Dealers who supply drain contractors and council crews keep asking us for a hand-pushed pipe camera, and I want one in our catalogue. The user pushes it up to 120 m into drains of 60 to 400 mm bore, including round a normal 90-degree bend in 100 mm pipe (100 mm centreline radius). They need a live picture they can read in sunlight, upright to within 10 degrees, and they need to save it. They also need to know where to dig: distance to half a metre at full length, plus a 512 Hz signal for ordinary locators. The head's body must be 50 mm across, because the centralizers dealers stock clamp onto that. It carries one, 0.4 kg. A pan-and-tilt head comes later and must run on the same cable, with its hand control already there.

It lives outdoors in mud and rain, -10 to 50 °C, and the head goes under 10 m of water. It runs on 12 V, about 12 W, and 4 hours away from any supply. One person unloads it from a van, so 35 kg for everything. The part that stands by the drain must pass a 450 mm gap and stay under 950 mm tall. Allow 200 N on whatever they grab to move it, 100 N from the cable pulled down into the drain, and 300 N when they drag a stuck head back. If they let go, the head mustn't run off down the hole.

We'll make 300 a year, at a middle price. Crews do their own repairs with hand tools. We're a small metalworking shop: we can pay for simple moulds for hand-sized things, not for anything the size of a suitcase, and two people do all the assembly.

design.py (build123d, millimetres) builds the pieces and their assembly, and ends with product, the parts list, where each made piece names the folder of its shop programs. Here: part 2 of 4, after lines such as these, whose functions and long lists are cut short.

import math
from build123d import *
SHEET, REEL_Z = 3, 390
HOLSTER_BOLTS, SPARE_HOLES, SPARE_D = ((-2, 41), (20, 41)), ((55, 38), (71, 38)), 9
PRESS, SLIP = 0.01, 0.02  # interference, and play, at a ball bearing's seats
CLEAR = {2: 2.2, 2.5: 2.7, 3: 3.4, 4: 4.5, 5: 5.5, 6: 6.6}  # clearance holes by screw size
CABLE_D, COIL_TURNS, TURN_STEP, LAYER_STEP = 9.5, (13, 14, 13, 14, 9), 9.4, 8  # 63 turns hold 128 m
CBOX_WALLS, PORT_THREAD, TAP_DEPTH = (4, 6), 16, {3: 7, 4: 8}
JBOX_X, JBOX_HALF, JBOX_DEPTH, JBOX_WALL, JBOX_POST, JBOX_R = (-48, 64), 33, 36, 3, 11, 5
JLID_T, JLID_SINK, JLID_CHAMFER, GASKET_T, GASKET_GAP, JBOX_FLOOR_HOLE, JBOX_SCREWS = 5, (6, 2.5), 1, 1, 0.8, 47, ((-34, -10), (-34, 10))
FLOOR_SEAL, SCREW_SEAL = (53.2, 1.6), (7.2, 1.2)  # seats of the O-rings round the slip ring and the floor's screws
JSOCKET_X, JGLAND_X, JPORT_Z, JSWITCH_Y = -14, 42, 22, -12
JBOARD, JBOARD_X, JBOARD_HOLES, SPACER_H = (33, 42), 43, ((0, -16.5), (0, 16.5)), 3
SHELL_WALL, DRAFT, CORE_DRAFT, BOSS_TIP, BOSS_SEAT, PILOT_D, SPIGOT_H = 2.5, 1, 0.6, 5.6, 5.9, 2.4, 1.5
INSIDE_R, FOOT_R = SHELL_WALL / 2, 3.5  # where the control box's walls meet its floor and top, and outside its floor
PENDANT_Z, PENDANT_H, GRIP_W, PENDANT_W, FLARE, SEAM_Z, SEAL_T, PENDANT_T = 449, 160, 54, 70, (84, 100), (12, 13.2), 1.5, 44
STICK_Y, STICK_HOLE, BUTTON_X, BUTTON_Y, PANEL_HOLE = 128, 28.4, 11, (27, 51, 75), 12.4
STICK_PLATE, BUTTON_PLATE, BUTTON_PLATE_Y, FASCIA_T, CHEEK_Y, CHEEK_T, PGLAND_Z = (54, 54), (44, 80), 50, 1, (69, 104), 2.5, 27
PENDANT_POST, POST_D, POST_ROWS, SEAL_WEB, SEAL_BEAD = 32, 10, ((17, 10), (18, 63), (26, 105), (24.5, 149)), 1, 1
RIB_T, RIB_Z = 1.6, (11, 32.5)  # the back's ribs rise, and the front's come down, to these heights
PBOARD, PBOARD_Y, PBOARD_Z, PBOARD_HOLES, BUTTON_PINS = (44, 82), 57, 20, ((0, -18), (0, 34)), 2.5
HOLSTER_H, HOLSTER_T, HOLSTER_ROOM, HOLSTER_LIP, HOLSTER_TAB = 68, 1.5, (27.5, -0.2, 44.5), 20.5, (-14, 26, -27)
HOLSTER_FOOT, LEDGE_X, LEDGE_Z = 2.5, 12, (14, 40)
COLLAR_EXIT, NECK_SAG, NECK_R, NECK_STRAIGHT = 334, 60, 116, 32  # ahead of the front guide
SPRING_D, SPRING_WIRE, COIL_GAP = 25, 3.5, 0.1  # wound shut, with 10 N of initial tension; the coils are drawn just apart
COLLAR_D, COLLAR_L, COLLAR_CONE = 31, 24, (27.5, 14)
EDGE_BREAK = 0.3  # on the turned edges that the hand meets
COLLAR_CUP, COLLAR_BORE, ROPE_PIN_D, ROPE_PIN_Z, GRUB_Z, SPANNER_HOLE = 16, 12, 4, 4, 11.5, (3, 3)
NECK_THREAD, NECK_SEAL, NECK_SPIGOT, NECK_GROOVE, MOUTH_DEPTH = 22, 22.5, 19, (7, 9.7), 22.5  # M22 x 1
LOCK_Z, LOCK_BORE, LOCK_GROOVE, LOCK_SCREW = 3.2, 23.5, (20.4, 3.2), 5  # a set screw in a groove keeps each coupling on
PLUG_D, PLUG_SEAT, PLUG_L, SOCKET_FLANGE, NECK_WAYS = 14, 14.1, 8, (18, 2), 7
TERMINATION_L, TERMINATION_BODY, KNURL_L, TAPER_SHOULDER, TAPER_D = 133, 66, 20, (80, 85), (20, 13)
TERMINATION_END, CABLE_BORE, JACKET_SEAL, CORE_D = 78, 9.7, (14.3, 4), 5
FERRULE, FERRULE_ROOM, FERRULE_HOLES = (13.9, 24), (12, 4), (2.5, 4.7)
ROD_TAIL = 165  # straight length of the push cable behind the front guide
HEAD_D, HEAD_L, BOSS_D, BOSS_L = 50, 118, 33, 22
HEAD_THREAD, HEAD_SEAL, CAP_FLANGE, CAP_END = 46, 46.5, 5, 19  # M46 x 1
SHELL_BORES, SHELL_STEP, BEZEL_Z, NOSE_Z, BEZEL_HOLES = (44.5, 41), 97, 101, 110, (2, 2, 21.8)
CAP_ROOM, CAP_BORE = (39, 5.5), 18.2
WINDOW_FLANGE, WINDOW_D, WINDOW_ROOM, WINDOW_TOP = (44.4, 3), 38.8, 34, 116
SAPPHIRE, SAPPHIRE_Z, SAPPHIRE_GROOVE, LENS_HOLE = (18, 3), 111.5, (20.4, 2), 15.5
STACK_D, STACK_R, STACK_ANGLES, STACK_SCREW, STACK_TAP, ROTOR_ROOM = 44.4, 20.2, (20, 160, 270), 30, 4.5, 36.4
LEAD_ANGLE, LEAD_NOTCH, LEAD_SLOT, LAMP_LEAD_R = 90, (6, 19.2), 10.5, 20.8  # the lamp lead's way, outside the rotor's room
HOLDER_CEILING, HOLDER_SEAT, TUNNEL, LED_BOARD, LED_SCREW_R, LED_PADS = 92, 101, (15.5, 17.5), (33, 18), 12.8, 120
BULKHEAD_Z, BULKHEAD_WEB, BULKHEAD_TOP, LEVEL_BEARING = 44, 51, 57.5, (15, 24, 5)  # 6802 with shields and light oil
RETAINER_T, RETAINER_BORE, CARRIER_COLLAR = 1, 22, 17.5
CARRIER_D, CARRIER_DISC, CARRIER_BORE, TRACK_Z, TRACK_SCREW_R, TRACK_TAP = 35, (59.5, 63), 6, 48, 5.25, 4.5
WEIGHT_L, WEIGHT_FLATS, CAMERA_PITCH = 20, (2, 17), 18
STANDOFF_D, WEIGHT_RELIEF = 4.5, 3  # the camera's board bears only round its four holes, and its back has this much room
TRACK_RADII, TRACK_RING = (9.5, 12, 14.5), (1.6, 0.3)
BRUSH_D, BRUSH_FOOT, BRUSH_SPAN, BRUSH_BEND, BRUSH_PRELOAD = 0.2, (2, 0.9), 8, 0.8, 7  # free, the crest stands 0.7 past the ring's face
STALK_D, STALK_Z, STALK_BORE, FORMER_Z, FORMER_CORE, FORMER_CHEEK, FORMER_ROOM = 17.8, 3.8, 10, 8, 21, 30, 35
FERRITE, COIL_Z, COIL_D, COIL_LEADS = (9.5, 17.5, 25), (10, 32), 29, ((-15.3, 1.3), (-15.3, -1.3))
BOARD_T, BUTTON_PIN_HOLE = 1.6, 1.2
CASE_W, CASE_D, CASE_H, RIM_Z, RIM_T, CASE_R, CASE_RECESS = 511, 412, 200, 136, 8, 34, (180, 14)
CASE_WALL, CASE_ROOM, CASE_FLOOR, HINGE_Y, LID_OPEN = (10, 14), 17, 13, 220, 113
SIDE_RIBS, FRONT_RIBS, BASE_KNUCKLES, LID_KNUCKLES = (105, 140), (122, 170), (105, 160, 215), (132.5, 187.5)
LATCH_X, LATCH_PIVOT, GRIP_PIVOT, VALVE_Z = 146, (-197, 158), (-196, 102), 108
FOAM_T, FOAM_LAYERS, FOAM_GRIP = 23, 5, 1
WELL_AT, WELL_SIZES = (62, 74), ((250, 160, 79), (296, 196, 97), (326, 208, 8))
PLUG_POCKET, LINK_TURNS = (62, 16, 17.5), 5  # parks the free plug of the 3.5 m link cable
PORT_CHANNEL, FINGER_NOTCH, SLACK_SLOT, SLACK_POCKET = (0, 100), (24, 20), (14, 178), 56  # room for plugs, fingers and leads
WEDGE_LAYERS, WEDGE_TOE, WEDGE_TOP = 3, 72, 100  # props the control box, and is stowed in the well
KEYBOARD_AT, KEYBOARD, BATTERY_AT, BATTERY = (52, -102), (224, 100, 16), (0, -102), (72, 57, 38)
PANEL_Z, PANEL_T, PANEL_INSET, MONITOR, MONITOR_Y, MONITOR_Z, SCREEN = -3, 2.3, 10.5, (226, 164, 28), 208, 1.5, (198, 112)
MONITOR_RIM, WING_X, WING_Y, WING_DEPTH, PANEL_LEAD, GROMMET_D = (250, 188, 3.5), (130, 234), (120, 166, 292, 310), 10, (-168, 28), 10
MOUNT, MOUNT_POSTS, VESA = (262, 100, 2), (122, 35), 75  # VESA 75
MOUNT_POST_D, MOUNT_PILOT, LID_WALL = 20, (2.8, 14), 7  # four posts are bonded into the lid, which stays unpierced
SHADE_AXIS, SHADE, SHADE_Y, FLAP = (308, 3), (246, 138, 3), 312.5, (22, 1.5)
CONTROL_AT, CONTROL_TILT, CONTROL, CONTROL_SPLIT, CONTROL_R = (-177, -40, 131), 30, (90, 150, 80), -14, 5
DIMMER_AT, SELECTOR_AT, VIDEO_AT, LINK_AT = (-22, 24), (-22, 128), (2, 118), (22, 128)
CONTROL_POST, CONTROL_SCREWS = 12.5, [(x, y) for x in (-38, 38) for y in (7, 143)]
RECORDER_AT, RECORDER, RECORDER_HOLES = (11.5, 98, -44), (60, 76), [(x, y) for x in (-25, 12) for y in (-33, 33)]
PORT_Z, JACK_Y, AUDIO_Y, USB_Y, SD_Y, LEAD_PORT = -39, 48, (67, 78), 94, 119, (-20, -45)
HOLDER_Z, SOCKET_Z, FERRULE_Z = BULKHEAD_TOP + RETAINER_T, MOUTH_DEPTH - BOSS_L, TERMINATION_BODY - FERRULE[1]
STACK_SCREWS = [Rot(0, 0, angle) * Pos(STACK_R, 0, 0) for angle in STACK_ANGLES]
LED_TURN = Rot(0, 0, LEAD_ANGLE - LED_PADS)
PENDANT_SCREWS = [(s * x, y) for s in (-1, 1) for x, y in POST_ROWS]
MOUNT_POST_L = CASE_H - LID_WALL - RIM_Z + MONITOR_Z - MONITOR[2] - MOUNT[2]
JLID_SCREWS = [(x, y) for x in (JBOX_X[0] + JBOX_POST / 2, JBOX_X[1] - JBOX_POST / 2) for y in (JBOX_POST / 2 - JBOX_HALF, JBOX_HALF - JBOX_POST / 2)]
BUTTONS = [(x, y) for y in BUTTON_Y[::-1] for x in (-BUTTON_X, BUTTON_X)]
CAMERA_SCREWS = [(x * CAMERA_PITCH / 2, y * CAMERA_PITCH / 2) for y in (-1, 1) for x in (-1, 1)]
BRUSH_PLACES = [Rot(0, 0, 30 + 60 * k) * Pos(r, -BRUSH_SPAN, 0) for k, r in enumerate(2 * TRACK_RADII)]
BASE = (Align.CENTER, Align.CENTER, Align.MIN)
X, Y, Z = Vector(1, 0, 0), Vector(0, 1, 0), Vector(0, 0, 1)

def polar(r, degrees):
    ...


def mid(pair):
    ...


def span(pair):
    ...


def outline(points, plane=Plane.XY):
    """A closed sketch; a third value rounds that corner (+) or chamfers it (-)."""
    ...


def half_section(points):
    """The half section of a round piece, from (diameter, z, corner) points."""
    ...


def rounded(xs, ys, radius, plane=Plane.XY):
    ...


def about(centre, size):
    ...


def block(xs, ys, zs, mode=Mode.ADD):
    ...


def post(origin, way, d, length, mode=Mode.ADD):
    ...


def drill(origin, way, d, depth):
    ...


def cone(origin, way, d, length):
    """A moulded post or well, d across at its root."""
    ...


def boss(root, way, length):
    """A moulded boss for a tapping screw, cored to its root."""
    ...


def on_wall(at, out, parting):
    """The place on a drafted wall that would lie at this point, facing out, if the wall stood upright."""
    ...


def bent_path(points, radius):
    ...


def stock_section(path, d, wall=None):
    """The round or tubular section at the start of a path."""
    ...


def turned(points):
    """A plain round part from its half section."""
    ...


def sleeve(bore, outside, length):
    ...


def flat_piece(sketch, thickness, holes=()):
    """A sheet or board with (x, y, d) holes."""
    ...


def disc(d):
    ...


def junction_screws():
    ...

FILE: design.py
# ---------------------------------------------------------------- junction box

def junction_room(plane=Plane.XY):
    """The box's inside, between its four corner posts."""
    (x0, x1), near, far, r = JBOX_X, JBOX_HALF - JBOX_WALL, JBOX_HALF - JBOX_POST, 4.5
    lower = [(x0 + JBOX_WALL, -far, r), (x0 + JBOX_POST, -far, 2), (x0 + JBOX_POST, -near, r), (x1 - JBOX_POST, -near, r), (x1 - JBOX_POST, -far, 2), (x1 - JBOX_WALL, -far, r)]
    return outline(lower + [(x, -y, c) for x, y, c in lower[::-1]], plane)


def junction_ports():
    """(mouth, way out, thread) of the counter socket, pendant gland, link socket and sonde switch."""
    return [((JSOCKET_X, -JBOX_HALF, JPORT_Z), -Y, PORT_THREAD), ((JGLAND_X, -JBOX_HALF, JPORT_Z), -Y, 12), ((JBOX_X[1], 0, JPORT_Z + 2), X, PORT_THREAD), ((JBOX_X[0], JSWITCH_Y, JPORT_Z), -X, 12)]


def make_junction_box():
    with BuildPart() as part:
        extrude(rounded(JBOX_X, about(0, 2 * JBOX_HALF), JBOX_R), JBOX_DEPTH, dir=Z)
        extrude(junction_room(Plane.XY.offset(JBOX_WALL)), JBOX_DEPTH, dir=Z, mode=Mode.SUBTRACT)
        for (x, y), d in [((0, 0), JBOX_FLOOR_HOLE)] + [(p, CLEAR[3]) for p in junction_screws()]:
            drill((x, y, 0), Z, d, JBOX_WALL)
        drill((0, 0, 0), Z, *FLOOR_SEAL)
        for x, y in junction_screws():
            drill((x, y, 0), Z, *SCREW_SEAL)
        for x, y in JLID_SCREWS:
            drill((x, y, JBOX_DEPTH), -Z, 3, TAP_DEPTH[3])
        for mouth, way, d in junction_ports():
            drill(mouth, -way, d, JBOX_WALL + 2)
    return part.part


def make_junction_gasket():
    with BuildPart() as part:
        add(flat_piece(rounded(JBOX_X, about(0, 2 * JBOX_HALF), JBOX_R), GASKET_T, [(*p, CLEAR[3]) for p in JLID_SCREWS]))
        extrude(junction_room(), GASKET_T, dir=Z, mode=Mode.SUBTRACT)
    return part.part


def make_junction_lid():
    with BuildPart() as part:
        extrude(rounded(JBOX_X, about(0, 2 * JBOX_HALF), JBOX_R), JLID_T, dir=Z)
        chamfer(part.edges().group_by(Axis.Z)[-1], JLID_CHAMFER)
        with Locations(*[(x, y, JLID_T) for x, y in JLID_SCREWS]):
            CounterBoreHole(CLEAR[3] / 2, JLID_SINK[0] / 2, JLID_SINK[1])
    return part.part


def make_junction_board():
    return flat_piece(rounded(about(0, JBOARD[0]), about(0, JBOARD[1]), 3), BOARD_T, [(*p, 3.2) for p in JBOARD_HOLES])


def make_toggle_switch():
    return turned([(0, -16), (9, -16), (9, -8), (12, -8), (12, 0), (16, 0), (16, 4), (12, 6), (6, 9), (5, 19, 2), (0, 19)])


# ---------------------------------------------------------------- pendant

def pendant_outline(inset, z):
    grip, head = GRIP_W / 2 - inset, PENDANT_W / 2 - inset
    side = [(grip, inset, 6 - inset / 2), (grip, FLARE[0] + inset / 4, 12), (head, FLARE[1] + inset / 4, 12), (head, PENDANT_H - inset, 11 - inset)]
    return outline(side + [(-x, y, r) for x, y, r in side[::-1]], Plane.XY.offset(z))


def stick_plate_outline(grow=0.0, z=0.0):
    x, y = STICK_PLATE[0] / 2 + grow, STICK_PLATE[1] / 2 + grow
    return outline([(-x + 9, -y, 3), (x - 9, -y, 3), (x, -y + 11, 3), (x, y, 8), (-x, y, 8), (-x, -y + 11, 3)], Plane.XY.offset(z))


def pendant_back_room():
    with BuildPart(mode=Mode.PRIVATE) as part:
        extrude(pendant_outline(SHELL_WALL, SEAM_Z[0]), SHELL_WALL - SEAM_Z[0], taper=DRAFT)
        fillet(part.edges().group_by(Axis.Z)[0], 1)
    return part.part


def pendant_wells():
    return [cone((x, y, 0), Z, 6.8, PENDANT_POST - 4) for x, y in PENDANT_SCREWS]


def pendant_ribs(root, tip):
    """From wall to wall, through the two middle pairs of posts."""
    for (_, y), wide in zip(POST_ROWS[1:3], (GRIP_W, PENDANT_W)):
        with BuildSketch(Plane((0, y, root), x_dir=X, z_dir=Z * (tip - root)), mode=Mode.PRIVATE) as foot:
            Rectangle(wide - SHELL_WALL, RIB_T)
        extrude(foot.sketch, abs(tip - root), taper=CORE_DRAFT)


def make_pendant_back():
    with BuildPart() as part:
        extrude(pendant_outline(0, SEAM_Z[0]), -SEAM_Z[0], taper=DRAFT)
        fillet(part.edges().group_by(Axis.Z)[0], 3)
        add(pendant_back_room(), mode=Mode.SUBTRACT)
        pendant_ribs(SHELL_WALL, RIB_Z[0])
        for x, y in PENDANT_SCREWS:
            add(cone((x, y, 1), Z, POST_D, PENDANT_POST - 1))
            drill((x, y, PENDANT_POST), -Z, BOSS_SEAT, SPIGOT_H)
            drill((x, y, 0), Z, CLEAR[3], PENDANT_POST)
        add(pendant_wells(), mode=Mode.SUBTRACT)
    return part.part


def make_pendant_seal():
    """The shells' gasket, with its two grip cheeks. Only its narrow bead is squeezed, so that it loads the shells with under 1 N a mm."""
    with BuildSketch(mode=Mode.PRIVATE) as cheeks:
        add(pendant_outline(-CHEEK_T, 0))
        add(pendant_outline(0, 0), mode=Mode.SUBTRACT)
        add(rounded(about(0, 2 * PENDANT_W), CHEEK_Y, 1), mode=Mode.INTERSECT)
    foot, (outer, inner) = mid(SEAM_Z) - SEAL_WEB / 2, about(SHELL_WALL / 2, SEAL_BEAD)
    with BuildPart() as part:
        extrude(pendant_outline(outer, mid(SEAM_Z)), SEAL_T / 2, both=True)
        extrude(pendant_outline(inner, mid(SEAM_Z)), SEAL_T / 2, both=True, mode=Mode.SUBTRACT)
        extrude(pendant_outline(0, foot), SEAL_WEB, dir=Z)
        extrude(pendant_outline(SHELL_WALL, foot), SEAL_WEB, dir=Z, mode=Mode.SUBTRACT)
        for face in cheeks.faces():
            extrude(Pos(0, 0, foot) * face, SEAL_WEB, dir=Z)
            extrude(Pos(0, 0, foot + SEAL_WEB) * face, PENDANT_T - 2 - foot - SEAL_WEB, dir=Z, taper=CORE_DRAFT)
            extrude(Pos(0, 0, foot) * -face, foot - 1, dir=-Z, taper=CORE_DRAFT)
    return part.part


def pendant_front_room():
    with BuildPart(mode=Mode.PRIVATE) as part:
        extrude(pendant_outline(SHELL_WALL, SEAM_Z[1]), PENDANT_T - FASCIA_T - SHELL_WALL - SEAM_Z[1], taper=DRAFT)
        fillet(part.edges().group_by(Axis.Z)[-1], 1)
    return part.part


def pendant_front_moulding():
    inner = PENDANT_T - FASCIA_T - SHELL_WALL
    with BuildPart(mode=Mode.PRIVATE) as part:
        extrude(pendant_outline(0, SEAM_Z[1]), PENDANT_T - SEAM_Z[1], taper=DRAFT)
        fillet(part.edges().group_by(Axis.Z)[-1], 3)
        add(pendant_front_room(), mode=Mode.SUBTRACT)
        with Locations((0, STICK_Y, 0)):
            add(Solid.extrude(stick_plate_outline(0.3, PENDANT_T - FASCIA_T).face(), Z * FASCIA_T), mode=Mode.SUBTRACT)
        extrude(rounded(about(0, BUTTON_PLATE[0] + 0.6), about(BUTTON_PLATE_Y, BUTTON_PLATE[1] + 0.6), 4, Plane.XY.offset(PENDANT_T - FASCIA_T)), FASCIA_T, dir=Z, mode=Mode.SUBTRACT)
        pendant_ribs(inner, RIB_Z[1])
        for (x, y), z in [(p, PENDANT_POST - SPIGOT_H) for p in PENDANT_SCREWS] + [((x, PBOARD_Y + y), PBOARD_Z + BOARD_T) for x, y in PBOARD_HOLES]:
            boss((x, y, inner), -Z, inner - z)
        for (x, y), d in [(p, PANEL_HOLE) for p in BUTTONS] + [((0, STICK_Y), STICK_HOLE)]:
            drill((x, y, inner), Z, d, 5)
    return part.part


def gland_place():
    return on_wall((0, PENDANT_H, PGLAND_Z), Y, SEAM_Z[1])


def make_pendant_front():
    with BuildPart() as part:
        add(pendant_front_moulding())
        with Locations(gland_place()):
            Cylinder(PANEL_HOLE / 2, 3 * SHELL_WALL, mode=Mode.SUBTRACT)
    return part.part


def make_joystick_plate():
    return flat_piece(stick_plate_outline(), FASCIA_T, [(0, 0, STICK_HOLE)])


def make_button_plate():
    return flat_piece(rounded(about(0, BUTTON_PLATE[0]), about(BUTTON_PLATE_Y, BUTTON_PLATE[1]), 4), FASCIA_T, [(*p, PANEL_HOLE) for p in BUTTONS])


def button_pin_holes():
    return [(x, y - PBOARD_Y + s * BUTTON_PINS) for x, y in BUTTONS for s in (-1, 1)]


def make_pendant_board():
    holes = [(*p, 3.2) for p in PBOARD_HOLES] + [(*p, BUTTON_PIN_HOLE) for p in button_pin_holes()]
    x, y = POST_ROWS[1]
    with BuildPart() as part:
        add(flat_piece(rounded(about(0, PBOARD[0]), about(0, PBOARD[1]), 2), BOARD_T, holes))
        for angle in (0, 180):  # round the shell's posts
            extrude(Pos(0, y - PBOARD_Y) * notch(angle, POST_D + 1, x - (POST_D + 1) / 2), BOARD_T, mode=Mode.SUBTRACT)
    return part.part


def make_button():
    deep = PENDANT_T - PBOARD_Z - BOARD_T
    with BuildPart() as part:
        revolve(half_section([(0, -deep), (10, -deep), (10, -12), (12, -12), (12, 0), (16.5, 0), (16.5, 2.5, 1), (13, 2.5), (13, 7, 4), (0, 7)]), Axis.Z)
        for s in (-1, 1):
            post((0, s * BUTTON_PINS, -deep), -Z, 1, BOARD_T + 1.5)
    return part.part


def make_joystick():
    with BuildPart() as part:
        revolve(half_section([(0, -27), (26, -27), (26, -12), (28, -12), (28, 0), (34, 0), (34, 5, 2), (28, 5), (27, 9), (15, 9), (9, 2), (0, 2)]), Axis.Z)
        with Locations((0, 0, 4)):
            Sphere(8.05, mode=Mode.SUBTRACT)
    return part.part


def make_joystick_lever():
    with BuildPart() as part:
        Sphere(8)
        revolve(half_section([(0, 0), (6, 0), (6, 10), (19, 10.5, 1), (16, 15), (9, 18), (10, 24), (14, 38, 4), (0, 40)]), Axis.Z)
    return part.part


def holster_holes():
    return [(x, REEL_Z + y - PENDANT_Z, CLEAR[5]) for x, y in HOLSTER_BOLTS]


def make_holster():
    """One sheet: a back with its tab, two sides with lips, and under each side a ledge that follows the pendant's draft."""
    t, (half, back, front) = HOLSTER_T, HOLSTER_ROOM
    side = [(half + t, back - t, 2 * t), (half + t, front + t, 2 * t), (HOLSTER_LIP, front + t), (HOLSTER_LIP, front), (half, front, t), (half, back, t)]
    ledge = [(half, 5), (half, 0, t), (LEDGE_X, 0), (LEDGE_X, -t), (half + t, -t, 2 * t), (half + t, 5)]
    slant = Plane.XY.offset(SEAM_Z[1]).rotated((-DRAFT, 0, 0)).offset(LEDGE_Z[0] - SEAM_Z[1])
    with BuildPart() as part:
        extrude(outline(side + [(-p[0], *p[1:]) for p in side[::-1]], Plane.XZ.offset(-HOLSTER_FOOT)), HOLSTER_H - HOLSTER_FOOT, dir=Y)
        for s in (-1, 1):
            extrude(outline([(s * p[0], *p[1:]) for p in ledge], slant), span(LEDGE_Z), dir=slant.z_dir)
        extrude(rounded(HOLSTER_TAB[:2], (HOLSTER_TAB[2], 10), 5, Plane.XY.offset(back)), t, dir=-Z)
        for x, y, d in holster_holes():
            drill((x, y, back), -Z, d, t)
    return part.part


def coil_points(frames, radius):
    """(point, heading) at each half turn of a wire wound round a row of (centre, ahead, across) frames, half a pitch apart."""
    out = []
    for k, (centre, ahead, across) in enumerate(frames):
        near = frames[max(k - 1, 0):k + 2]
        side, rise = across * (-1) ** k, (near[-1][0] - near[0][0]).length / (len(near) - 1) / math.pi
        out.append((centre + side * radius, (ahead.cross(side) * radius + ahead * rise).normalized()))
    return out


def swept_wire(points, d):
    """Round wire through (point, heading) pairs, with two tangent arcs from each to the next."""
    edges = []
    for (a, s), (b, t) in zip(points, points[1:]):
        v, bend = b - a, 2 * (1 - s.dot(t))
        if bend < 1e-9:
            edges.append(Edge.make_line(a, b))
            continue
        reach = (math.sqrt(v.dot(s + t) ** 2 + bend * v.dot(v)) - v.dot(s + t)) / bend
        knee = (a + s * reach + b - t * reach) / 2
        edges += [Edge.make_tangent_arc(a, s, knee), Edge.make_tangent_arc(knee, (b - t * reach - knee).normalized(), b)]
    path = Wire(edges)
    return Part([Solid.sweep(stock_section(path, d).face(), path)])


CORD_D, CORD_COIL, CORD_PITCH = 4, 6, 6
CORD_WAY = [(-10, -128, 640), (-19, -108, 616), (-37, -108, 580), (-58, -118, 535), (-82, -128, 487), (-97, -132, 442), (-102, -136, 390), (-94, -142, 343), (-72, -153, 313), (-40, -166, 301), (0, -163, 300), (24, -153, 303)]


def make_coiled_cord():
    up = (PENDANT_GLAND * Pos(Z)).position - PENDANT_GLAND.position
    top, bottom = PENDANT_GLAND.position + up * 28, (NEAR * Pos(JGLAND_X, -JBOX_HALF - 28, JPORT_Z)).position
    with BuildLine(mode=Mode.PRIVATE) as way:
        Spline(*CORD_WAY)
    middle = way.edge()
    halves = 2 * round(middle.length / CORD_PITCH)
    frames = [(middle @ (k / halves), middle % (k / halves), (middle % (k / halves)).cross(Y).normalized()) for k in range(halves + 1)]
    crest = (top + Vector(-4, 9, 14), Vector(-0.5, 0.85, 0).normalized())
    return swept_wire([(top - up * 36, up), (top, up), crest, *coil_points(frames, CORD_COIL), (bottom, Z), (bottom + Z * 36, Z)], CORD_D)


# ---------------------------------------------------------------- neck

def neck_mouth(z):
    """The female side of the M22 x 1 neck coupling, from its mouth at z inward; the O-ring clears the set screw's hole."""
    return [(LOCK_BORE, z, -0.5), (LOCK_BORE, z + 5), (NECK_SEAL, z + 6), (NECK_SEAL, z + 11.5), (NECK_THREAD, z + 11.5), (NECK_THREAD, z + 20), (NECK_SEAL, z + 20), (NECK_SEAL, z + MOUTH_DEPTH)]


def make_termination():
    """Knurled from its mouth to the groove. The ferrule bears on the floor of its bore, and the O-ring in its end seals on the jacket."""
    body, end, (seat, deep) = TERMINATION_BODY, TERMINATION_END, JACKET_SEAL
    inside = [*neck_mouth(0), (PLUG_SEAT, MOUTH_DEPTH), (PLUG_SEAT, body), (CABLE_BORE, body), (CABLE_BORE, end - deep), (seat, end - deep), (seat, end, -0.3)]
    groove = [(COLLAR_D, KNURL_L, -EDGE_BREAK), (COLLAR_D - 1, KNURL_L), (COLLAR_D - 1, KNURL_L + 2), (COLLAR_D, KNURL_L + 2, -EDGE_BREAK)]
    spigot = [(NECK_THREAD - 1.4, body), (NECK_THREAD - 1.4, body + 2), (NECK_THREAD, body + 2), (NECK_THREAD, end - 3, -0.7), (NECK_THREAD - 2, end - 3), (NECK_THREAD - 2, end, -0.3)]
    with BuildPart() as part:
        revolve(half_section([(COLLAR_D, 0, -0.5), *groove, (COLLAR_D, body, -0.4), *spigot, *inside[::-1]]), Axis.Z)
        drill((0, 0, LOCK_Z), X, 3, COLLAR_D)
    return part.part


def make_cable_taper():
    """Screws onto the termination, shuts the O-ring's seat, and leads the cable out through a rounded mouth."""
    floor = TERMINATION_END + 0.1
    inside = [(NECK_THREAD, TERMINATION_BODY), (NECK_THREAD, floor - 2.5), (NECK_SEAL, floor - 2.5), (NECK_SEAL, floor), (CABLE_BORE, floor), (CABLE_BORE, TERMINATION_L, 1)]
    return turned([(COLLAR_D, TERMINATION_BODY, -0.4), (COLLAR_D, TAPER_SHOULDER[0]), (TAPER_D[0], TAPER_SHOULDER[1]), (TAPER_D[1], TERMINATION_L), *inside[::-1]])


def ferrule_holes():
    return [polar(FERRULE_HOLES[1], 120 * k) for k in range(3)]


def make_ferrule():
    """Bonded on the cable's bared glass core, where it holds 1500 N; the wires pass through its three holes."""
    (outside, length), (room, deep) = FERRULE, FERRULE_ROOM
    with BuildPart() as part:
        revolve(half_section([(CORE_D + 0.2, 0), (outside, 0), (outside, length, -0.3), (room, length), (room, length - deep), (CORE_D + 0.2, length - deep)]), Axis.Z)
        for x, y in ferrule_holes():
            drill((x, y, 0), Z, FERRULE_HOLES[0], length)
    return part.part


def make_spring_collar():
    land, (lock, wide), (tip, cone_z), floor = NECK_SEAL - 0.1, LOCK_GROOVE, COLLAR_CONE, COLLAR_L - COLLAR_CUP
    spigot = [(NECK_THREAD, -NECK_SPIGOT, -0.7), (NECK_THREAD, -13), (NECK_THREAD - 1.4, -13), (NECK_THREAD - 1.4, -11), (land, -11)]
    for d, (near, far) in ((NECK_SEAL - 3.2, NECK_GROOVE), (lock, about(LOCK_Z, wide))):
        spigot += [(land, -far), (d, -far), (d, -near), (land, -near)]
    body = [(land, 0), (COLLAR_D, 0, -0.5), (COLLAR_D, cone_z), (tip, COLLAR_L, -EDGE_BREAK), (SPRING_D + 0.2, COLLAR_L, -EDGE_BREAK), (SPRING_D + 0.2, floor), (COLLAR_BORE, floor)]
    with BuildPart() as part:
        revolve(half_section([*spigot, *body, (COLLAR_BORE, PLUG_L - NECK_SPIGOT), (PLUG_SEAT, PLUG_L - NECK_SPIGOT), (PLUG_SEAT, -NECK_SPIGOT)]), Axis.Z)
        drill((0, -COLLAR_D / 2, ROPE_PIN_Z), Y, ROPE_PIN_D, COLLAR_D)
        drill((-COLLAR_D / 2, 0, ROPE_PIN_Z), X, *SPANNER_HOLE)  # for a hook spanner
        for k in range(3):
            drill((0, 0, GRUB_Z), (*polar(1, 120 * k), 0), 3, COLLAR_D)
    return part.part


def make_neck_plug():
    return turned([(0, 0), (PLUG_D, 0, -0.3), (PLUG_D, PLUG_L, -0.4), (0, PLUG_L)])


def make_neck_socket():
    flange, thick = SOCKET_FLANGE
    with BuildPart() as part:
        revolve(half_section([(0, -thick), (flange, -thick), (flange, 0), (PLUG_D, 0), (PLUG_D, PLUG_L, -0.4), (0, PLUG_L)]), Axis.Z)
        for k in range(NECK_WAYS):
            post((*polar(1.05 * k, 135 * k), -thick), -Z, 0.7, MOUTH_DEPTH - NECK_SPIGOT - thick)
    return part.part


def neck_place(length):
    """The place on the neck's centre line, this far past the rear collar: z ahead, y up."""
    arc = NECK_R * math.radians(NECK_SAG)
    bent = min(max(length, 0), arc)
    return Pos(0, -NECK_R, 0) * Rot(math.degrees(bent / NECK_R), 0, 0) * Pos(0, NECK_R, length - bent)


NECK_L = NECK_R * math.radians(NECK_SAG) + NECK_STRAIGHT


def make_neck_spring():
    """Its coils stay shut on the inside of the bend, and open on the outside."""
    radius, arc = (SPRING_D - SPRING_WIRE) / 2, NECK_R * math.radians(NECK_SAG)
    first, last, shrink = SPRING_WIRE / 2 - COLLAR_CUP, NECK_L + COLLAR_CUP - SPRING_WIRE / 2, 1 - radius / NECK_R
    inner = last - first - arc * (1 - shrink)
    halves = 2 * int(inner / (SPRING_WIRE + COIL_GAP))
    along = [first + inner * k / halves for k in range(halves + 1)]
    planes = [Plane(neck_place(s + min(max(s, 0), arc * shrink) * (1 / shrink - 1))) for s in along]
    return swept_wire(coil_points([(p.origin, p.z_dir, p.x_dir) for p in planes], radius), SPRING_WIRE)


def make_push_cable():
    jacket = COLLAR_EXIT - COLLAR_L - TERMINATION_BODY
    return turned([(0, -ROD_TAIL), (CABLE_D, -ROD_TAIL), (CABLE_D, jacket), (CORE_D, jacket), (CORE_D, jacket + FERRULE[1]), (0, jacket + FERRULE[1])])


# ---------------------------------------------------------------- head

def make_rear_cap():
    seal = HEAD_SEAL - 0.1
    spigot = [(seal, CAP_FLANGE), (seal, 6.5), (HEAD_SEAL - 3.2, 6.5), (HEAD_SEAL - 3.2, 9.2), (seal, 9.2), (seal, 11), (HEAD_THREAD - 1.4, 11), (HEAD_THREAD - 1.4, 13), (HEAD_THREAD, 13), (HEAD_THREAD, CAP_END, -0.7)]
    inside = [*neck_mouth(-BOSS_L), (CAP_BORE, SOCKET_Z), (CAP_BORE, CAP_ROOM[1], -0.5), CAP_ROOM, (CAP_ROOM[0], CAP_END, -0.5)]
    with BuildPart() as part:  # the boss is knurled
        revolve(half_section([(BOSS_D, -BOSS_L, -1), (BOSS_D, 0, 1), (HEAD_D, 0, 2.5), (HEAD_D, CAP_FLANGE, -0.2), *spigot, *inside[::-1]]), Axis.Z)
        drill((0, 0, LOCK_Z - BOSS_L), -X, 3, BOSS_D)
    return part.part


def make_head_shell():
    rear, front = SHELL_BORES
    inside = [(HEAD_SEAL, CAP_FLANGE, -0.5), (HEAD_SEAL, 11.5), (HEAD_THREAD, 11.5), (HEAD_THREAD, 20), (HEAD_SEAL, 20), (HEAD_SEAL, 22.5), (rear, 22.5),
              (rear, SHELL_STEP), (front, SHELL_STEP), (front, NOSE_Z, -0.5)]
    nose = [(HEAD_THREAD - 1.5, BEZEL_Z), (HEAD_THREAD - 1.5, BEZEL_Z + 2), (HEAD_THREAD, BEZEL_Z + 2), (HEAD_THREAD, NOSE_Z, -0.7)]
    return turned([(HEAD_D, CAP_FLANGE, -0.2), (HEAD_D, BEZEL_Z, -0.2), *nose, *inside[::-1]])


def make_bezel():
    lip = NOSE_Z + WINDOW_FLANGE[1] + 0.1  # the bezel draws up on the shell, and spares the window
    d, deep, r = BEZEL_HOLES
    with BuildPart() as part:
        revolve(half_section([(HEAD_THREAD, BEZEL_Z), (HEAD_D, BEZEL_Z, -0.2), (HEAD_D, HEAD_L, 2), (WINDOW_D + 0.4, HEAD_L, -1), (WINDOW_D + 0.4, lip),
                              (HEAD_SEAL, lip), (HEAD_SEAL, lip - 2.5), (HEAD_THREAD, lip - 2.5)]), Axis.Z)
        for y in (-r, r):  # for a pin spanner
            drill((0, y, HEAD_L), -Z, d, deep)
    return part.part


def make_light_window():
    """The sapphire goes in from behind, through an O-ring, and lies between the lip and the LED holder's tunnel."""
    fit, foot, (flange, thick) = SHELL_BORES[1] - 0.15, HOLDER_SEAT + 0.1, WINDOW_FLANGE
    groove = [(fit, 104), (SHELL_BORES[1] - 3.2, 104), (SHELL_BORES[1] - 3.2, 106.7), (fit, 106.7)]
    bore, lip, (ring, wide) = SAPPHIRE[0] + 0.1, SAPPHIRE_Z + SAPPHIRE[1], SAPPHIRE_GROOVE
    near, far = about(lip - SAPPHIRE[1] / 2, wide)
    seat = [(LENS_HOLE, WINDOW_TOP, -0.5), (LENS_HOLE, lip), (bore, lip), (bore, far), (ring, far), (ring, near), (bore, near), (bore, NOSE_Z, -0.3)]
    return turned([(WINDOW_ROOM, foot), (fit, foot, -0.5), *groove, (fit, NOSE_Z), (flange, NOSE_Z), (flange, NOSE_Z + thick), (WINDOW_D, NOSE_Z + thick), (WINDOW_D, WINDOW_TOP, -0.5),
                   *seat, (WINDOW_ROOM, NOSE_Z)])


def make_lens_window():
    return turned([(0, 0), (SAPPHIRE[0], 0, -0.2), (SAPPHIRE[0], SAPPHIRE[1], -0.2), (0, SAPPHIRE[1])])


def make_led_holder():
    """A cup round the levelling rotor; the lamp lead lies in a groove on its outside."""
    pilot, tip, (wide, floor) = SHELL_BORES[1] - 0.1, SAPPHIRE_Z - 0.1, LEAD_NOTCH
    with BuildPart() as part:
        revolve(half_section([(ROTOR_ROOM, HOLDER_Z, -0.3), (STACK_D, HOLDER_Z, -0.3), (STACK_D, SHELL_STEP, -0.5), (pilot, SHELL_STEP), (pilot, HOLDER_SEAT, -0.5), (TUNNEL[1], HOLDER_SEAT),
                              (TUNNEL[1], tip), (TUNNEL[0], tip), (TUNNEL[0], HOLDER_CEILING), (ROTOR_ROOM, HOLDER_CEILING)]), Axis.Z)
        block(about(0, wide), (floor, STACK_D), (HOLDER_Z, HOLDER_SEAT), Mode.SUBTRACT)
        block(about(0, wide), (LEAD_SLOT, STACK_D), (SHELL_STEP, HOLDER_SEAT), Mode.SUBTRACT)
        drill((0, LEAD_SLOT, SHELL_STEP), Y, wide, STACK_D)
        for place in led_screws():
            drill(place.position + Z * HOLDER_SEAT, -Z, 2, STACK_TAP)
        for place in STACK_SCREWS:
            drill(place.position + Z * HOLDER_Z, Z, 2, STACK_TAP)
    return part.part


def led_screws():
    return [LED_TURN * Pos(x, 0, 0) for x in (-LED_SCREW_R, LED_SCREW_R)]

def make_led_board():
    return flat_piece(disc(LED_BOARD[0]), BOARD_T, [(0, 0, LED_BOARD[1]), (-LED_SCREW_R, 0, CLEAR[2]), (LED_SCREW_R, 0, CLEAR[2])])


def notch(angle, wide, floor, z=0.0):
    """A round-ended notch in a rim."""
    with BuildSketch(Plane.XY.offset(z), mode=Mode.PRIVATE) as sketch:
        with PolarLocations(floor + 10, 1, angle):
            SlotOverall(20, wide)
    return sketch.sketch


def screw_notches(z=0.0, way=1):
    return [notch(way * angle, 2.4, STACK_R - 1.2, z) for angle in STACK_ANGLES]


def make_bulkhead():
    (_, outside, width), top = LEVEL_BEARING, BULKHEAD_TOP
    with BuildPart() as part:
        revolve(half_section([(ROTOR_ROOM, BULKHEAD_Z), (STACK_D, BULKHEAD_Z, -0.3), (STACK_D, top, -0.3), (outside + SLIP, top, -0.3), (outside + SLIP, top - width),
                              (outside - 2.5, top - width), (outside - 2.5, BULKHEAD_WEB), (ROTOR_ROOM, BULKHEAD_WEB)]), Axis.Z)
        extrude(notch(LEAD_ANGLE, *LEAD_NOTCH, BULKHEAD_Z), top - BULKHEAD_Z, mode=Mode.SUBTRACT)
        for place in STACK_SCREWS:
            drill(place.position + Z * BULKHEAD_Z, Z, CLEAR[2], top - BULKHEAD_Z)
    return part.part


def make_bearing_retainer():
    """Clamped between bulkhead and LED holder; it keeps the outer ring in when the head strikes something."""
    with BuildPart() as part:
        add(flat_piece(disc(STACK_D - 0.4), RETAINER_T, [(0, 0, RETAINER_BORE)]))
        for cut in (notch(LEAD_ANGLE, *LEAD_NOTCH), *screw_notches()):
            extrude(cut, RETAINER_T, mode=Mode.SUBTRACT)
    return part.part


def make_bearing_spacer():
    """Between track board and inner ring; it keeps the carrier in the bearing."""
    return sleeve(LEVEL_BEARING[0] + 0.1, CARRIER_COLLAR, BULKHEAD_TOP - LEVEL_BEARING[2] - TRACK_Z - BOARD_T - 0.1)


def make_camera_carrier():
    (bore, _, width), top = LEVEL_BEARING, BULKHEAD_TOP
    foot = TRACK_Z + BOARD_T
    with BuildPart() as part:
        revolve(half_section([(CARRIER_BORE, foot), (bore - 0.2, foot, -0.3), (bore - 0.2, top - width - 1), (bore - SLIP, top - width - 0.5), (bore - SLIP, top), (CARRIER_COLLAR, top), (CARRIER_COLLAR, CARRIER_DISC[0]),
                              (CARRIER_D, CARRIER_DISC[0], -0.3), (CARRIER_D, CARRIER_DISC[1], -0.3), (CARRIER_BORE, CARRIER_DISC[1])]), Axis.Z)
        for x in (-TRACK_SCREW_R, TRACK_SCREW_R):
            drill((x, 0, foot), Z, 2, TRACK_TAP)
        for x, y in CAMERA_SCREWS:
            drill((x, y, CARRIER_DISC[0]), Z, 2.5, span(CARRIER_DISC))
    return part.part


def make_weight():
    with BuildPart() as part:
        with BuildSketch():
            Circle(CARRIER_D / 2)
            with Locations((0, -mid(WEIGHT_FLATS))):
                Rectangle(CARRIER_D + 2, span(WEIGHT_FLATS), mode=Mode.INTERSECT)
        extrude(amount=WEIGHT_L - WEIGHT_RELIEF)
        fillet(part.edges().filter_by(Axis.Z).group_by(Axis.Y)[-1], 1)
        for x, y in CAMERA_SCREWS[:2]:
            post((x, y, 0), Z, STANDOFF_D, WEIGHT_L)
            drill((x, y, 0), Z, CLEAR[2.5], WEIGHT_L)
    return part.part


def make_camera():
    with BuildPart() as part:
        add(flat_piece(rounded(about(0, 25), about(0, 25), 3.5), BOARD_T, [(*p, CLEAR[2.5]) for p in CAMERA_SCREWS]))
        block(about(0, 13), about(0, 13), (BOARD_T, 7))
        revolve(half_section([(0, 7), (14, 7), (14, 15), (12, 15), (12, 21), (14, 21), (14, 27.4), (9, 27.4), (8, 26.4), (0, 26.9)]), Axis.Z)  # lens M12 x 0.5
    return part.part


def make_track_board():
    return flat_piece(disc(CARRIER_D), BOARD_T, [(x, 0, CLEAR[2]) for x in (-TRACK_SCREW_R, TRACK_SCREW_R)])


def contact_ring(radius):
    """Bronze with 1 um of hard gold, soldered onto the track board."""
    wide, thick = TRACK_RING
    return flat_piece(disc(2 * radius + wide), thick, [(0, 0, 2 * radius - wide)])


def make_supply_ring():
    return contact_ring(TRACK_RADII[0])


def make_return_ring():
    return contact_ring(TRACK_RADII[1])


def make_video_ring():
    return contact_ring(TRACK_RADII[2])


def brush_points():
    """Up through the board, along it as a foot, and from the foot's toe up to the ring; the bend at the toe gives the preload."""
    (toe, clear), rise = BRUSH_FOOT, TRACK_Z - TRACK_RING[1] - BULKHEAD_Z - BRUSH_D / 2
    return [(0, 0, -BOARD_T - 0.5), (0, 0, clear), (0, toe, clear), (0, BRUSH_SPAN, rise + 0.1), (0, BRUSH_SPAN + 2, rise - 0.9)]


def make_brush():
    path = bent_path(brush_points(), BRUSH_BEND)
    with BuildPart() as part:
        sweep(stock_section(path, BRUSH_D), path)
    return part.part


def brush_holes():
    """Seen from the board's component side, which faces the rear."""
    return [(p.position.X, -p.position.Y) for p in BRUSH_PLACES]


def make_sonde_board():
    with BuildPart() as part:
        add(flat_piece(disc(STACK_D - 0.2), BOARD_T, [(*p, BRUSH_D + 0.2) for p in brush_holes()]))
        for cut in screw_notches(way=-1):
            extrude(cut, BOARD_T, mode=Mode.SUBTRACT)
    return part.part


def make_sonde_former():
    """Its stalk carries the neck's socket, its core the ferrite and the coil, and its cup the sonde board."""
    top, outside, (back, front), pocket = BULKHEAD_Z - BOARD_T, STACK_D - 0.4, COIL_Z, FERRITE[1] + 0.3
    floor, seat = back + FERRITE[2], SOCKET_Z + PLUG_L
    with BuildPart() as part:
        revolve(half_section([(PLUG_D + 0.3, STALK_Z), (STALK_D, STALK_Z), (STALK_D, FORMER_Z), (FORMER_CHEEK, FORMER_Z), (FORMER_CHEEK, back), (FORMER_CORE, back), (FORMER_CORE, front),
                              (outside, front), (outside, top), (FORMER_ROOM, top), (FORMER_ROOM, floor), (pocket, floor), (pocket, back), (STALK_BORE, back), (STALK_BORE, seat), (PLUG_D + 0.3, seat)]), Axis.Z)
        for cut in (notch(LEAD_ANGLE, *LEAD_NOTCH, front), *screw_notches(front)):
            extrude(cut, top - front, mode=Mode.SUBTRACT)
        for x, y in COIL_LEADS:
            drill((x, y, front), Z, 1.5, floor - front)
    return part.part


def make_sonde_coil():
    return sleeve(FORMER_CORE, COIL_D, span(COIL_Z))


# ---------------------------------------------------------------- case

def case_plan(inset, z=0.0):
    """The case's outline, this far inside its rim."""
    x, y, (notch, deep) = CASE_W / 2 - inset, CASE_D / 2 - inset, CASE_RECESS
    side = [(notch - deep + inset / 2.5, deep - y, 6), (notch + inset / 2.5, -y, 6), (x, -y, CASE_R - inset), (x, y, CASE_R - inset)]
    return outline(side + [(-x, y, r) for x, y, r in side[::-1]], Plane.XY.offset(z))


def case_ribs(zs, tip):
    """Ribs down the sides and the back, and the guards beside the latches, which taper beyond tip."""
    wall, (near, far) = CASE_W / 2 - CASE_WALL[1], zs
    for s in (-1, 1):
        for y in [side * y for side in (-1, 1) for y in SIDE_RIBS]:
            block((s * (wall - 1), s * (wall + 9)), about(y, 4), zs)
        for x in FRONT_RIBS:
            block(about(s * x, 4), (CASE_D / 2 - CASE_WALL[1] - 1, CASE_D / 2 - 5), zs)
            front = CASE_RECESS[1] - CASE_D / 2
            guard = [(front + CASE_WALL[1] + 1, near), (-CASE_D / 2, near), (-CASE_D / 2, tip, 14), (front + 7, (tip + far) / 2), (front + 7, far), (front + CASE_WALL[1] + 1, far)]
            extrude(outline(guard, Plane.YZ.offset(s * x - 2)), 4, dir=X)


def stop_finger():
    """The lid's stop, drawn as it lies when the lid is open."""
    return [(HINGE_Y, RIM_Z - 3), (HINGE_Y + 11, RIM_Z - 3), (HINGE_Y + 11, RIM_Z + 1), (HINGE_Y, RIM_Z + 4)]


def make_case_base():
    front, (pivot_y, pivot_z) = CASE_RECESS[1] - CASE_D / 2 + CASE_WALL[1], GRIP_PIVOT
    with BuildPart() as part:
        loft([case_plan(CASE_WALL[1] + 7, 6), case_plan(CASE_WALL[1], 15), case_plan(CASE_WALL[0], RIM_Z - RIM_T)], ruled=True)
        extrude(case_plan(0, RIM_Z - RIM_T), RIM_T, dir=Z)
        extrude(case_plan(4, RIM_Z), 1.5, dir=Z)  # the tongue that meets the seal
        extrude(case_plan(6, RIM_Z), 1.5, dir=Z, mode=Mode.SUBTRACT)
        for s in (-1, 1):
            for t in (-1, 1):  # corner bumpers, which are the feet
                xs, ys = sorted((s * (CASE_W / 2 - 66), s * (CASE_W / 2 - 8))), sorted((t * (CASE_D / 2 - 56), t * (CASE_D / 2 - 8)))
                loft([rounded(about(mid(xs), 42), about(mid(ys), 32), 13), rounded(about(mid(xs), 54), about(mid(ys), 44), 19, Plane.XY.offset(8)), rounded(xs, ys, 22, Plane.XY.offset(RIM_Z - RIM_T))], ruled=True)
            block((s * (CASE_W / 2 - 14), s * (CASE_W / 2 - 2)), (-166, -SIDE_RIBS[1]), (62, RIM_Z - RIM_T))
            block((s * 98, s * FRONT_RIBS[0]), (-CASE_D / 2, front), (RIM_Z - 6, RIM_Z))  # padlock eye
            drill((s * 110, 7 - CASE_D / 2, RIM_Z - 6), Z, 7, 6)
            block(about(s * LATCH_X, 44), (LATCH_PIVOT[0] - 1, front), (117.2, 123))  # catch
            for x in (58, 108):
                extrude(outline([(front, pivot_z - 16), (pivot_y - 7, pivot_z - 7, 5), (pivot_y - 7, pivot_z + 12), (front, pivot_z + 12)], Plane.YZ.offset(s * x - 2.5)), 5, dir=X)
            block((s * 58, s * 108), (pivot_y - 5, front), (pivot_z + 8, pivot_z + 12))
            block(about(s * 83, 30), (pivot_y + 8, front + 1), (56, 62))
            drill((s * 55, pivot_y, pivot_z), X * s, 5, 56)
            for x in BASE_KNUCKLES:
                post((s * x - 10, HINGE_Y, RIM_Z), X, 10, 20)
                block(about(s * x, 20), (CASE_D / 2 - 1, HINGE_Y), (RIM_Z - 5, RIM_Z))
            for x in LID_KNUCKLES:
                ledge = [(CASE_D / 2 - 12, RIM_Z - 22), (HINGE_Y + 11, RIM_Z - 9), (HINGE_Y + 11, RIM_Z - 3), (HINGE_Y + 6, RIM_Z - 3), (HINGE_Y + 4, RIM_Z - 6.5), (CASE_D / 2 - 12, RIM_Z - 6.5)]
                extrude(outline(ledge, Plane.YZ.offset(s * x - 8)), 16, dir=X)
            drill((s * 90, HINGE_Y, RIM_Z), X * s, 4, 140)
        case_ribs((RIM_Z - 2, 12), 52)
        post((0, front, VALVE_Z), -Y, 36, 8)  # pressure valve
        post((0, front, VALVE_Z), -Y, 27, 13)
        block(about(0, 4), (front - 17, front), about(VALVE_Z, 24))
        extrude(case_plan(CASE_ROOM, CASE_FLOOR), RIM_Z, dir=Z, mode=Mode.SUBTRACT)
    return part.part


def make_case_lid():
    """Drawn shut."""
    front, (pivot_y, pivot_z) = CASE_RECESS[1] - CASE_D / 2 + CASE_WALL[1], LATCH_PIVOT
    with BuildPart() as part:
        loft([case_plan(CASE_WALL[0], RIM_Z + RIM_T), case_plan(CASE_WALL[1] - 2, CASE_H - 12), case_plan(CASE_WALL[1] + 6, CASE_H - 3)], ruled=True)
        extrude(case_plan(0, RIM_Z), RIM_T, dir=Z)
        case_ribs((RIM_Z + 2, CASE_H - 10), CASE_H - 28)
        for x in [s * x for s in (-1, 1) for x in FRONT_RIBS]:
            block(about(x, 14), (-165, 180), (CASE_H - 4, CASE_H))
        for s in (-1, 1):
            block(about(s * LATCH_X, 44), (pivot_y - 4, front), (pivot_z + 5, pivot_z + 9))
            drill((s * LATCH_X - 26, pivot_y, pivot_z), X, 4, 52)
            for x in LID_KNUCKLES:
                post((s * x - 17, HINGE_Y, RIM_Z), X, 10, 34)
                block(about(s * x, 34), (CASE_D / 2 - 1, HINGE_Y), (RIM_Z, RIM_Z + 5))
                finger = Solid.extrude(outline(stop_finger(), Plane.YZ.offset(s * x - 8)).face(), X * 16)
                add(finger.rotate(Axis((0, HINGE_Y, RIM_Z), X), LID_OPEN))
            drill((s * 90, HINGE_Y, RIM_Z), X * s, 4.15, 140)
        extrude(case_plan(CASE_ROOM, RIM_Z), CASE_H - RIM_Z - LID_WALL, dir=Z, mode=Mode.SUBTRACT)
        extrude(case_plan(PANEL_INSET - 0.5, RIM_Z), PANEL_T - PANEL_Z, dir=Z, mode=Mode.SUBTRACT)  # the ledge that such cases have for a lid panel
        add(make_lid_seal(0), mode=Mode.SUBTRACT)
    return part.part


def make_lid_seal(sunk=1.0):
    with BuildPart(mode=Mode.PRIVATE) as part:
        extrude(case_plan(3, RIM_Z + sunk), 4.5 - sunk, dir=Z)
        extrude(case_plan(7, RIM_Z), 5, dir=Z, mode=Mode.SUBTRACT)
    return part.part


def make_latch():
    """Drawn shut, about its pin."""
    with BuildPart() as part:
        extrude(outline([(-5, 0), (-5, -46, 2), (7, -46), (7, -41), (-1, -41), (-1, -8), (4, -2), (0, 0)], Plane.YZ), 21.5, both=True)
        post((-21.5, 0, 0), X, 10, 43)
        drill((-21.5, 0, 0), X, 4.15, 43)
        for z in (-20, -28, -36):
            block((-15, 15), (-5, -4), about(z, 3), Mode.SUBTRACT)
    return part.part


def make_case_handle():
    with BuildPart() as part:
        shape = [(-105, 0), (-105, -52, 10), (105, -52, 10), (105, 0), (61, 0), (61, -28, 5), (-61, -28, 5), (-61, 0)]
        extrude(outline(shape, Plane.XZ), 8, both=True)
        for s in (-1, 1):
            post((s * 61, 0, 0), X * s, 16, 44)
            for z in (-13, -24, -35):
                block(about(s * 83, 32), (-8, -2), about(z, 7), Mode.SUBTRACT)
        post((-55, -2, -40), X, 19, 110)
        drill((-105, 0, 0), X, 5.15, 210)
    return part.part


def control_pocket():
    """Along y: from the propped box's front edge to where its underside leaves the foam."""
    tilt, top = math.radians(CONTROL_TILT), CASE_FLOOR + FOAM_LAYERS * FOAM_T
    along = (top - CONTROL_AT[2] + CONTROL[2] * math.cos(tilt)) / math.sin(tilt)
    return CONTROL_AT[1], CONTROL_AT[1] + CONTROL[2] * math.sin(tilt) + along * math.cos(tilt)


def foam_layer(level):
    pockets = [rounded(about(CONTROL_AT[0], CONTROL[0]), control_pocket(), 3)] if level else []
    if level == 1:
        pockets.append(Pos(*PLUG_POCKET[:2]) * disc(PLUG_POCKET[2]))
    if level >= 2:
        length, width, radius = WELL_SIZES[level - 2]
        pockets.append(rounded(about(WELL_AT[0], length), about(WELL_AT[1], width), radius))
    if level in (2, 3):
        pockets.append(rounded(about(BATTERY_AT[0], BATTERY[0]), about(BATTERY_AT[1], BATTERY[1]), 2))
    if level == 3:  # for a finger each side of the battery
        pockets.append(rounded(about(BATTERY_AT[0], FINGER_NOTCH[0]), about(BATTERY_AT[1], BATTERY[1] + 2 * FINGER_NOTCH[1]), 10))
    if level >= 2:  # from the control box's ports to the well; and for the monitor lead's slack
        pockets.append(rounded((CONTROL_AT[0], WELL_AT[0]), PORT_CHANNEL, 5))
        pockets.append(rounded(about(CONTROL_AT[0] + LEAD_PORT[0], SLACK_SLOT[0]), (PORT_CHANNEL[1], SLACK_SLOT[1]), 5))
    if level == 2:  # the battery lead's way, and room for its slack
        pockets += [rounded((CONTROL_AT[0], BATTERY_AT[0]), about(BATTERY_AT[1], 20), 6), rounded(about(CONTROL_AT[0], 28), (BATTERY_AT[1], 0), 6),
                    Pos(CONTROL_AT[0], BATTERY_AT[1]) * disc(SLACK_POCKET)]
    if level == 4:
        pockets.append(rounded(about(KEYBOARD_AT[0], KEYBOARD[0] + 6), about(KEYBOARD_AT[1], KEYBOARD[1] + 4), 4))
    with BuildPart() as part:
        extrude(case_plan(CASE_ROOM - FOAM_GRIP), FOAM_T, dir=Z)
        for pocket in pockets:
            extrude(pocket, FOAM_T, dir=Z, mode=Mode.SUBTRACT)
    return part.part


def make_floor_foam():
    return foam_layer(0)


def make_lower_foam():
    return foam_layer(1)


def make_middle_foam():
    return foam_layer(2)


def make_upper_foam():
    return foam_layer(3)


def make_top_foam():
    return foam_layer(4)


def make_foam_wedge():
    """In the case's side view. Its notch takes the control box's lowest edge, and its slope the underside."""
    tilt, (front, back), floor = math.radians(CONTROL_TILT), control_pocket(), CASE_FLOOR + FOAM_T
    y, z = CONTROL_AT[1] + CONTROL[2] * math.sin(tilt), CONTROL_AT[2] - CONTROL[2] * math.cos(tilt)
    shape = [(front + 0.5, floor), (back - 0.5, floor), (back - 0.5, WEDGE_TOP), (y + (WEDGE_TOP - z) / math.tan(tilt), WEDGE_TOP), (y, z), (y - (WEDGE_TOE - z) * math.tan(tilt), WEDGE_TOE), (front + 0.5, WEDGE_TOE)]
    return flat_piece(outline(shape), FOAM_T)


def make_battery():
    return flat_piece(rounded(about(0, BATTERY[0]), about(0, BATTERY[1]), 9), BATTERY[2])


def make_keyboard():
    with BuildPart() as part:
        extrude(rounded(about(0, KEYBOARD[0]), about(0, KEYBOARD[1]), 6), KEYBOARD[2], dir=Z)
        block(about(0, KEYBOARD[0] - 10), about(0, KEYBOARD[1] - 8), (KEYBOARD[2] - 1, KEYBOARD[2]), Mode.SUBTRACT)
    return part.part


def make_keys():
    rows = [[1] * 14, [1] * 13 + [1], [1.5] + [1] * 11 + [1.5], [1.75] + [1] * 10 + [2.25], [2.25] + [1] * 10 + [1.75], [1] * 4 + [5] + [1] * 5]
    with BuildPart() as part:
        block(about(0, KEYBOARD[0] - 11), about(0, KEYBOARD[1] - 9), (0, 0.8))
        with BuildSketch(Plane.XY.offset(0.8)):
            for k, row in enumerate(rows):
                for n, wide in enumerate(row):
                    with Locations((15 * (sum(row[:n]) + wide / 2 - 7), 15 * (2.5 - k))):
                        Rectangle(15 * wide - 3, 12)
        extrude(amount=4.2)
    return part.part


# ---------------------------------------------------------------- lid panel and monitor

def panel_form(sunk):
    """All that lies behind the panel's face, or behind a face this far under it."""
    z, lean = PANEL_Z - sunk, 0.414 * sunk
    with BuildPart(mode=Mode.PRIVATE) as part:
        block(about(0, CASE_W + 40), (-20, CASE_D + 20), (-30, z))
        wide, high, rise = MONITOR_RIM
        loft([rounded(about(0, wide - 2 * (lean + k)), about(MONITOR_Y, high - 2 * (lean + k)), 12 - k - lean, Plane.XY.offset(z + k)) for k in (0, rise)], ruled=True)
        (x0, x1), (low, knee, shoulder, top) = WING_X, WING_Y
        for s in (-1, 1):
            wing = [(x0, low), (x0 + 16, low), (x1, knee), (x1, top), (x0 + 24, top), (x0, shoulder)]
            mouth = outline([(s * x, y) for x, y in wing], Plane.XY.offset(z)).face().outer_wire()
            edge = [Face(mouth.offset_2d(lean - k, kind=Kind.INTERSECTION) if lean - k else mouth).moved(Pos(0, 0, -k)) for k in (0, WING_DEPTH)]
            loft(edge, ruled=True, mode=Mode.SUBTRACT)
    return part.part


def panel_outline(z):
    return Pos(0, CASE_D / 2, 0) * Rot(0, 0, 180) * case_plan(PANEL_INSET, z)


def monitor_window(z):
    return rounded(about(0, MONITOR[0] + 1), about(MONITOR_Y, MONITOR[1] + 1), 5, Plane.XY.offset(z))


def make_lid_panel():
    with BuildPart() as part:
        add(panel_form(0))
        add(panel_form(PANEL_T), mode=Mode.SUBTRACT)
        extrude(panel_outline(-30), 40, dir=Z, mode=Mode.INTERSECT)
        extrude(monitor_window(-10), 20, dir=Z, mode=Mode.SUBTRACT)
        drill((*PANEL_LEAD, -10), Z, GROMMET_D, 20)
    return part.part


def vesa_holes():
    return [(x * VESA / 2, y * VESA / 2) for x in (-1, 1) for y in (-1, 1)]


def mount_posts():
    return [(x * MOUNT_POSTS[0], y * MOUNT_POSTS[1]) for x in (-1, 1) for y in (-1, 1)]


def make_mount_post():
    pilot, deep = MOUNT_PILOT
    return turned([(0, -MOUNT_POST_L), (MOUNT_POST_D, -MOUNT_POST_L), (MOUNT_POST_D, 0, -0.5), (pilot, 0), (pilot, -deep), (0, -deep)])


def make_monitor_mount():
    return flat_piece(rounded(about(0, MOUNT[0]), about(0, MOUNT[1]), 6), MOUNT[2], [(*p, CLEAR[4]) for p in vesa_holes() + mount_posts()] + [(x, 0, 56) for x in (-78, 0, 78)])


MONITOR_KEYS = [(31 * k, -63) for k in range(-2, 3)]


def make_monitor():
    with BuildPart() as part:
        extrude(rounded(about(0, MONITOR[0]), about(0, MONITOR[1]), 6), MONITOR[2], dir=-Z)
        chamfer(part.edges().group_by(Axis.Z)[-1], 1.5)
        block(about(0, SCREEN[0]), about(7, SCREEN[1]), (-3, 0), Mode.SUBTRACT)
        for x, y in MONITOR_KEYS:
            drill((x, y, 0), -Z, 12, 2)
        for x, y in vesa_holes():
            drill((x, y, -MONITOR[2]), Z, 4, 8)
    return part.part


def make_screen():
    with BuildPart() as part:
        Box(*SCREEN, 1.5, align=BASE)
    return part.part


def make_monitor_key():
    return turned([(0, 0), (12, 0), (12, 1.9, 0.6), (0, 1.9)])


def make_sunshade():
    return flat_piece(rounded(about(0, SHADE[0]), (0, SHADE[1]), 2), SHADE[2])


def make_shade_flap():
    return flat_piece(rounded(about(0, FLAP[0]), (6, SHADE[1]), 2), FLAP[1])


def make_fixed_leaf():
    """Friction hinge, about its pin."""
    floor = PANEL_Z - SHADE_AXIS[1]
    with BuildPart() as part:
        block((-120, 120), (-2, 16), (floor, floor + 1))
        for x in (-120, 100):
            post((x, 0, 0), X, 7, 20)
            block((x, x + 20), (-2, 2), (floor, 0))
        post((-120, 0, 0), X, 3, 240)
    return part.part


def make_moving_leaf():
    with BuildPart() as part:
        post((-99.8, 0, 0), X, 7, 199.6)
        block((-99.8, 99.8), (0, 18), (-SHADE_AXIS[1] - 0.9, -SHADE_AXIS[1]))
        drill((-100, 0, 0), X, 3.06, 200)
    return part.part


# ---------------------------------------------------------------- control box

def control_outline(inset, z):
    return rounded(about(0, CONTROL[0] - 2 * inset), (inset, CONTROL[1] - inset), CONTROL_R - inset, Plane.XY.offset(z))


def control_holes():
    return [(*p, PANEL_HOLE) for p in (DIMMER_AT, SELECTOR_AT, VIDEO_AT)] + [(*LINK_AT, 16.4)]


def control_room():
    """The box's inside, between its four corner posts, and the seats of the cover's bosses."""
    x, y, post_x, post_y = CONTROL[0] / 2 - SHELL_WALL, SHELL_WALL, CONTROL[0] / 2 - CONTROL_POST, CONTROL_POST
    corner = [(post_x, y, 3), (post_x, post_y, 4.5), (x, post_y, 3)]
    side = corner + [(u, CONTROL[1] - v, r) for u, v, r in corner[::-1]]
    with BuildPart(mode=Mode.PRIVATE) as part:
        extrude(outline(side + [(-u, v, r) for u, v, r in side[::-1]], Plane.XY.offset(CONTROL_SPLIT)), SHELL_WALL - CONTROL[2] - CONTROL_SPLIT, taper=DRAFT)
        fillet(part.edges().group_by(Axis.Z)[0], INSIDE_R)
        for u, v in CONTROL_SCREWS:
            post((u, v, CONTROL_SPLIT), -Z, BOSS_SEAT, SPIGOT_H)
    return part.part


def recorder_posts():
    return [(RECORDER_AT[0] + x, RECORDER_AT[1] + y) for x, y in RECORDER_HOLES]


def control_wells():
    """What is cored from below: the screws' wells and the recorder's posts."""
    return ([cone((x, y, -CONTROL[2]), Z, 7.4, CONTROL[2] + CONTROL_SPLIT - 4) for x, y in CONTROL_SCREWS]
            + [cone((x, y, -CONTROL[2]), Z, 4, CONTROL[2] + RECORDER_AT[2] - 10.5) for x, y in recorder_posts()])


def control_ports():
    """The openings in the right side, as rods through the wall."""
    with BuildPart(mode=Mode.PRIVATE) as part:
        for y, d in ((JACK_Y, 8.3), *((y, 6.5) for y in AUDIO_Y)):
            post((CONTROL[0] / 2 + 4, y, PORT_Z), -X, d, 8)
        for y, wide, high in ((USB_Y, 15, 8), (SD_Y, 26, 3.5)):
            extrude(rounded(about(y, wide), about(PORT_Z, high), 1, Plane.YZ.offset(CONTROL[0] / 2 + 4)), 8, dir=-X)
    return part.part
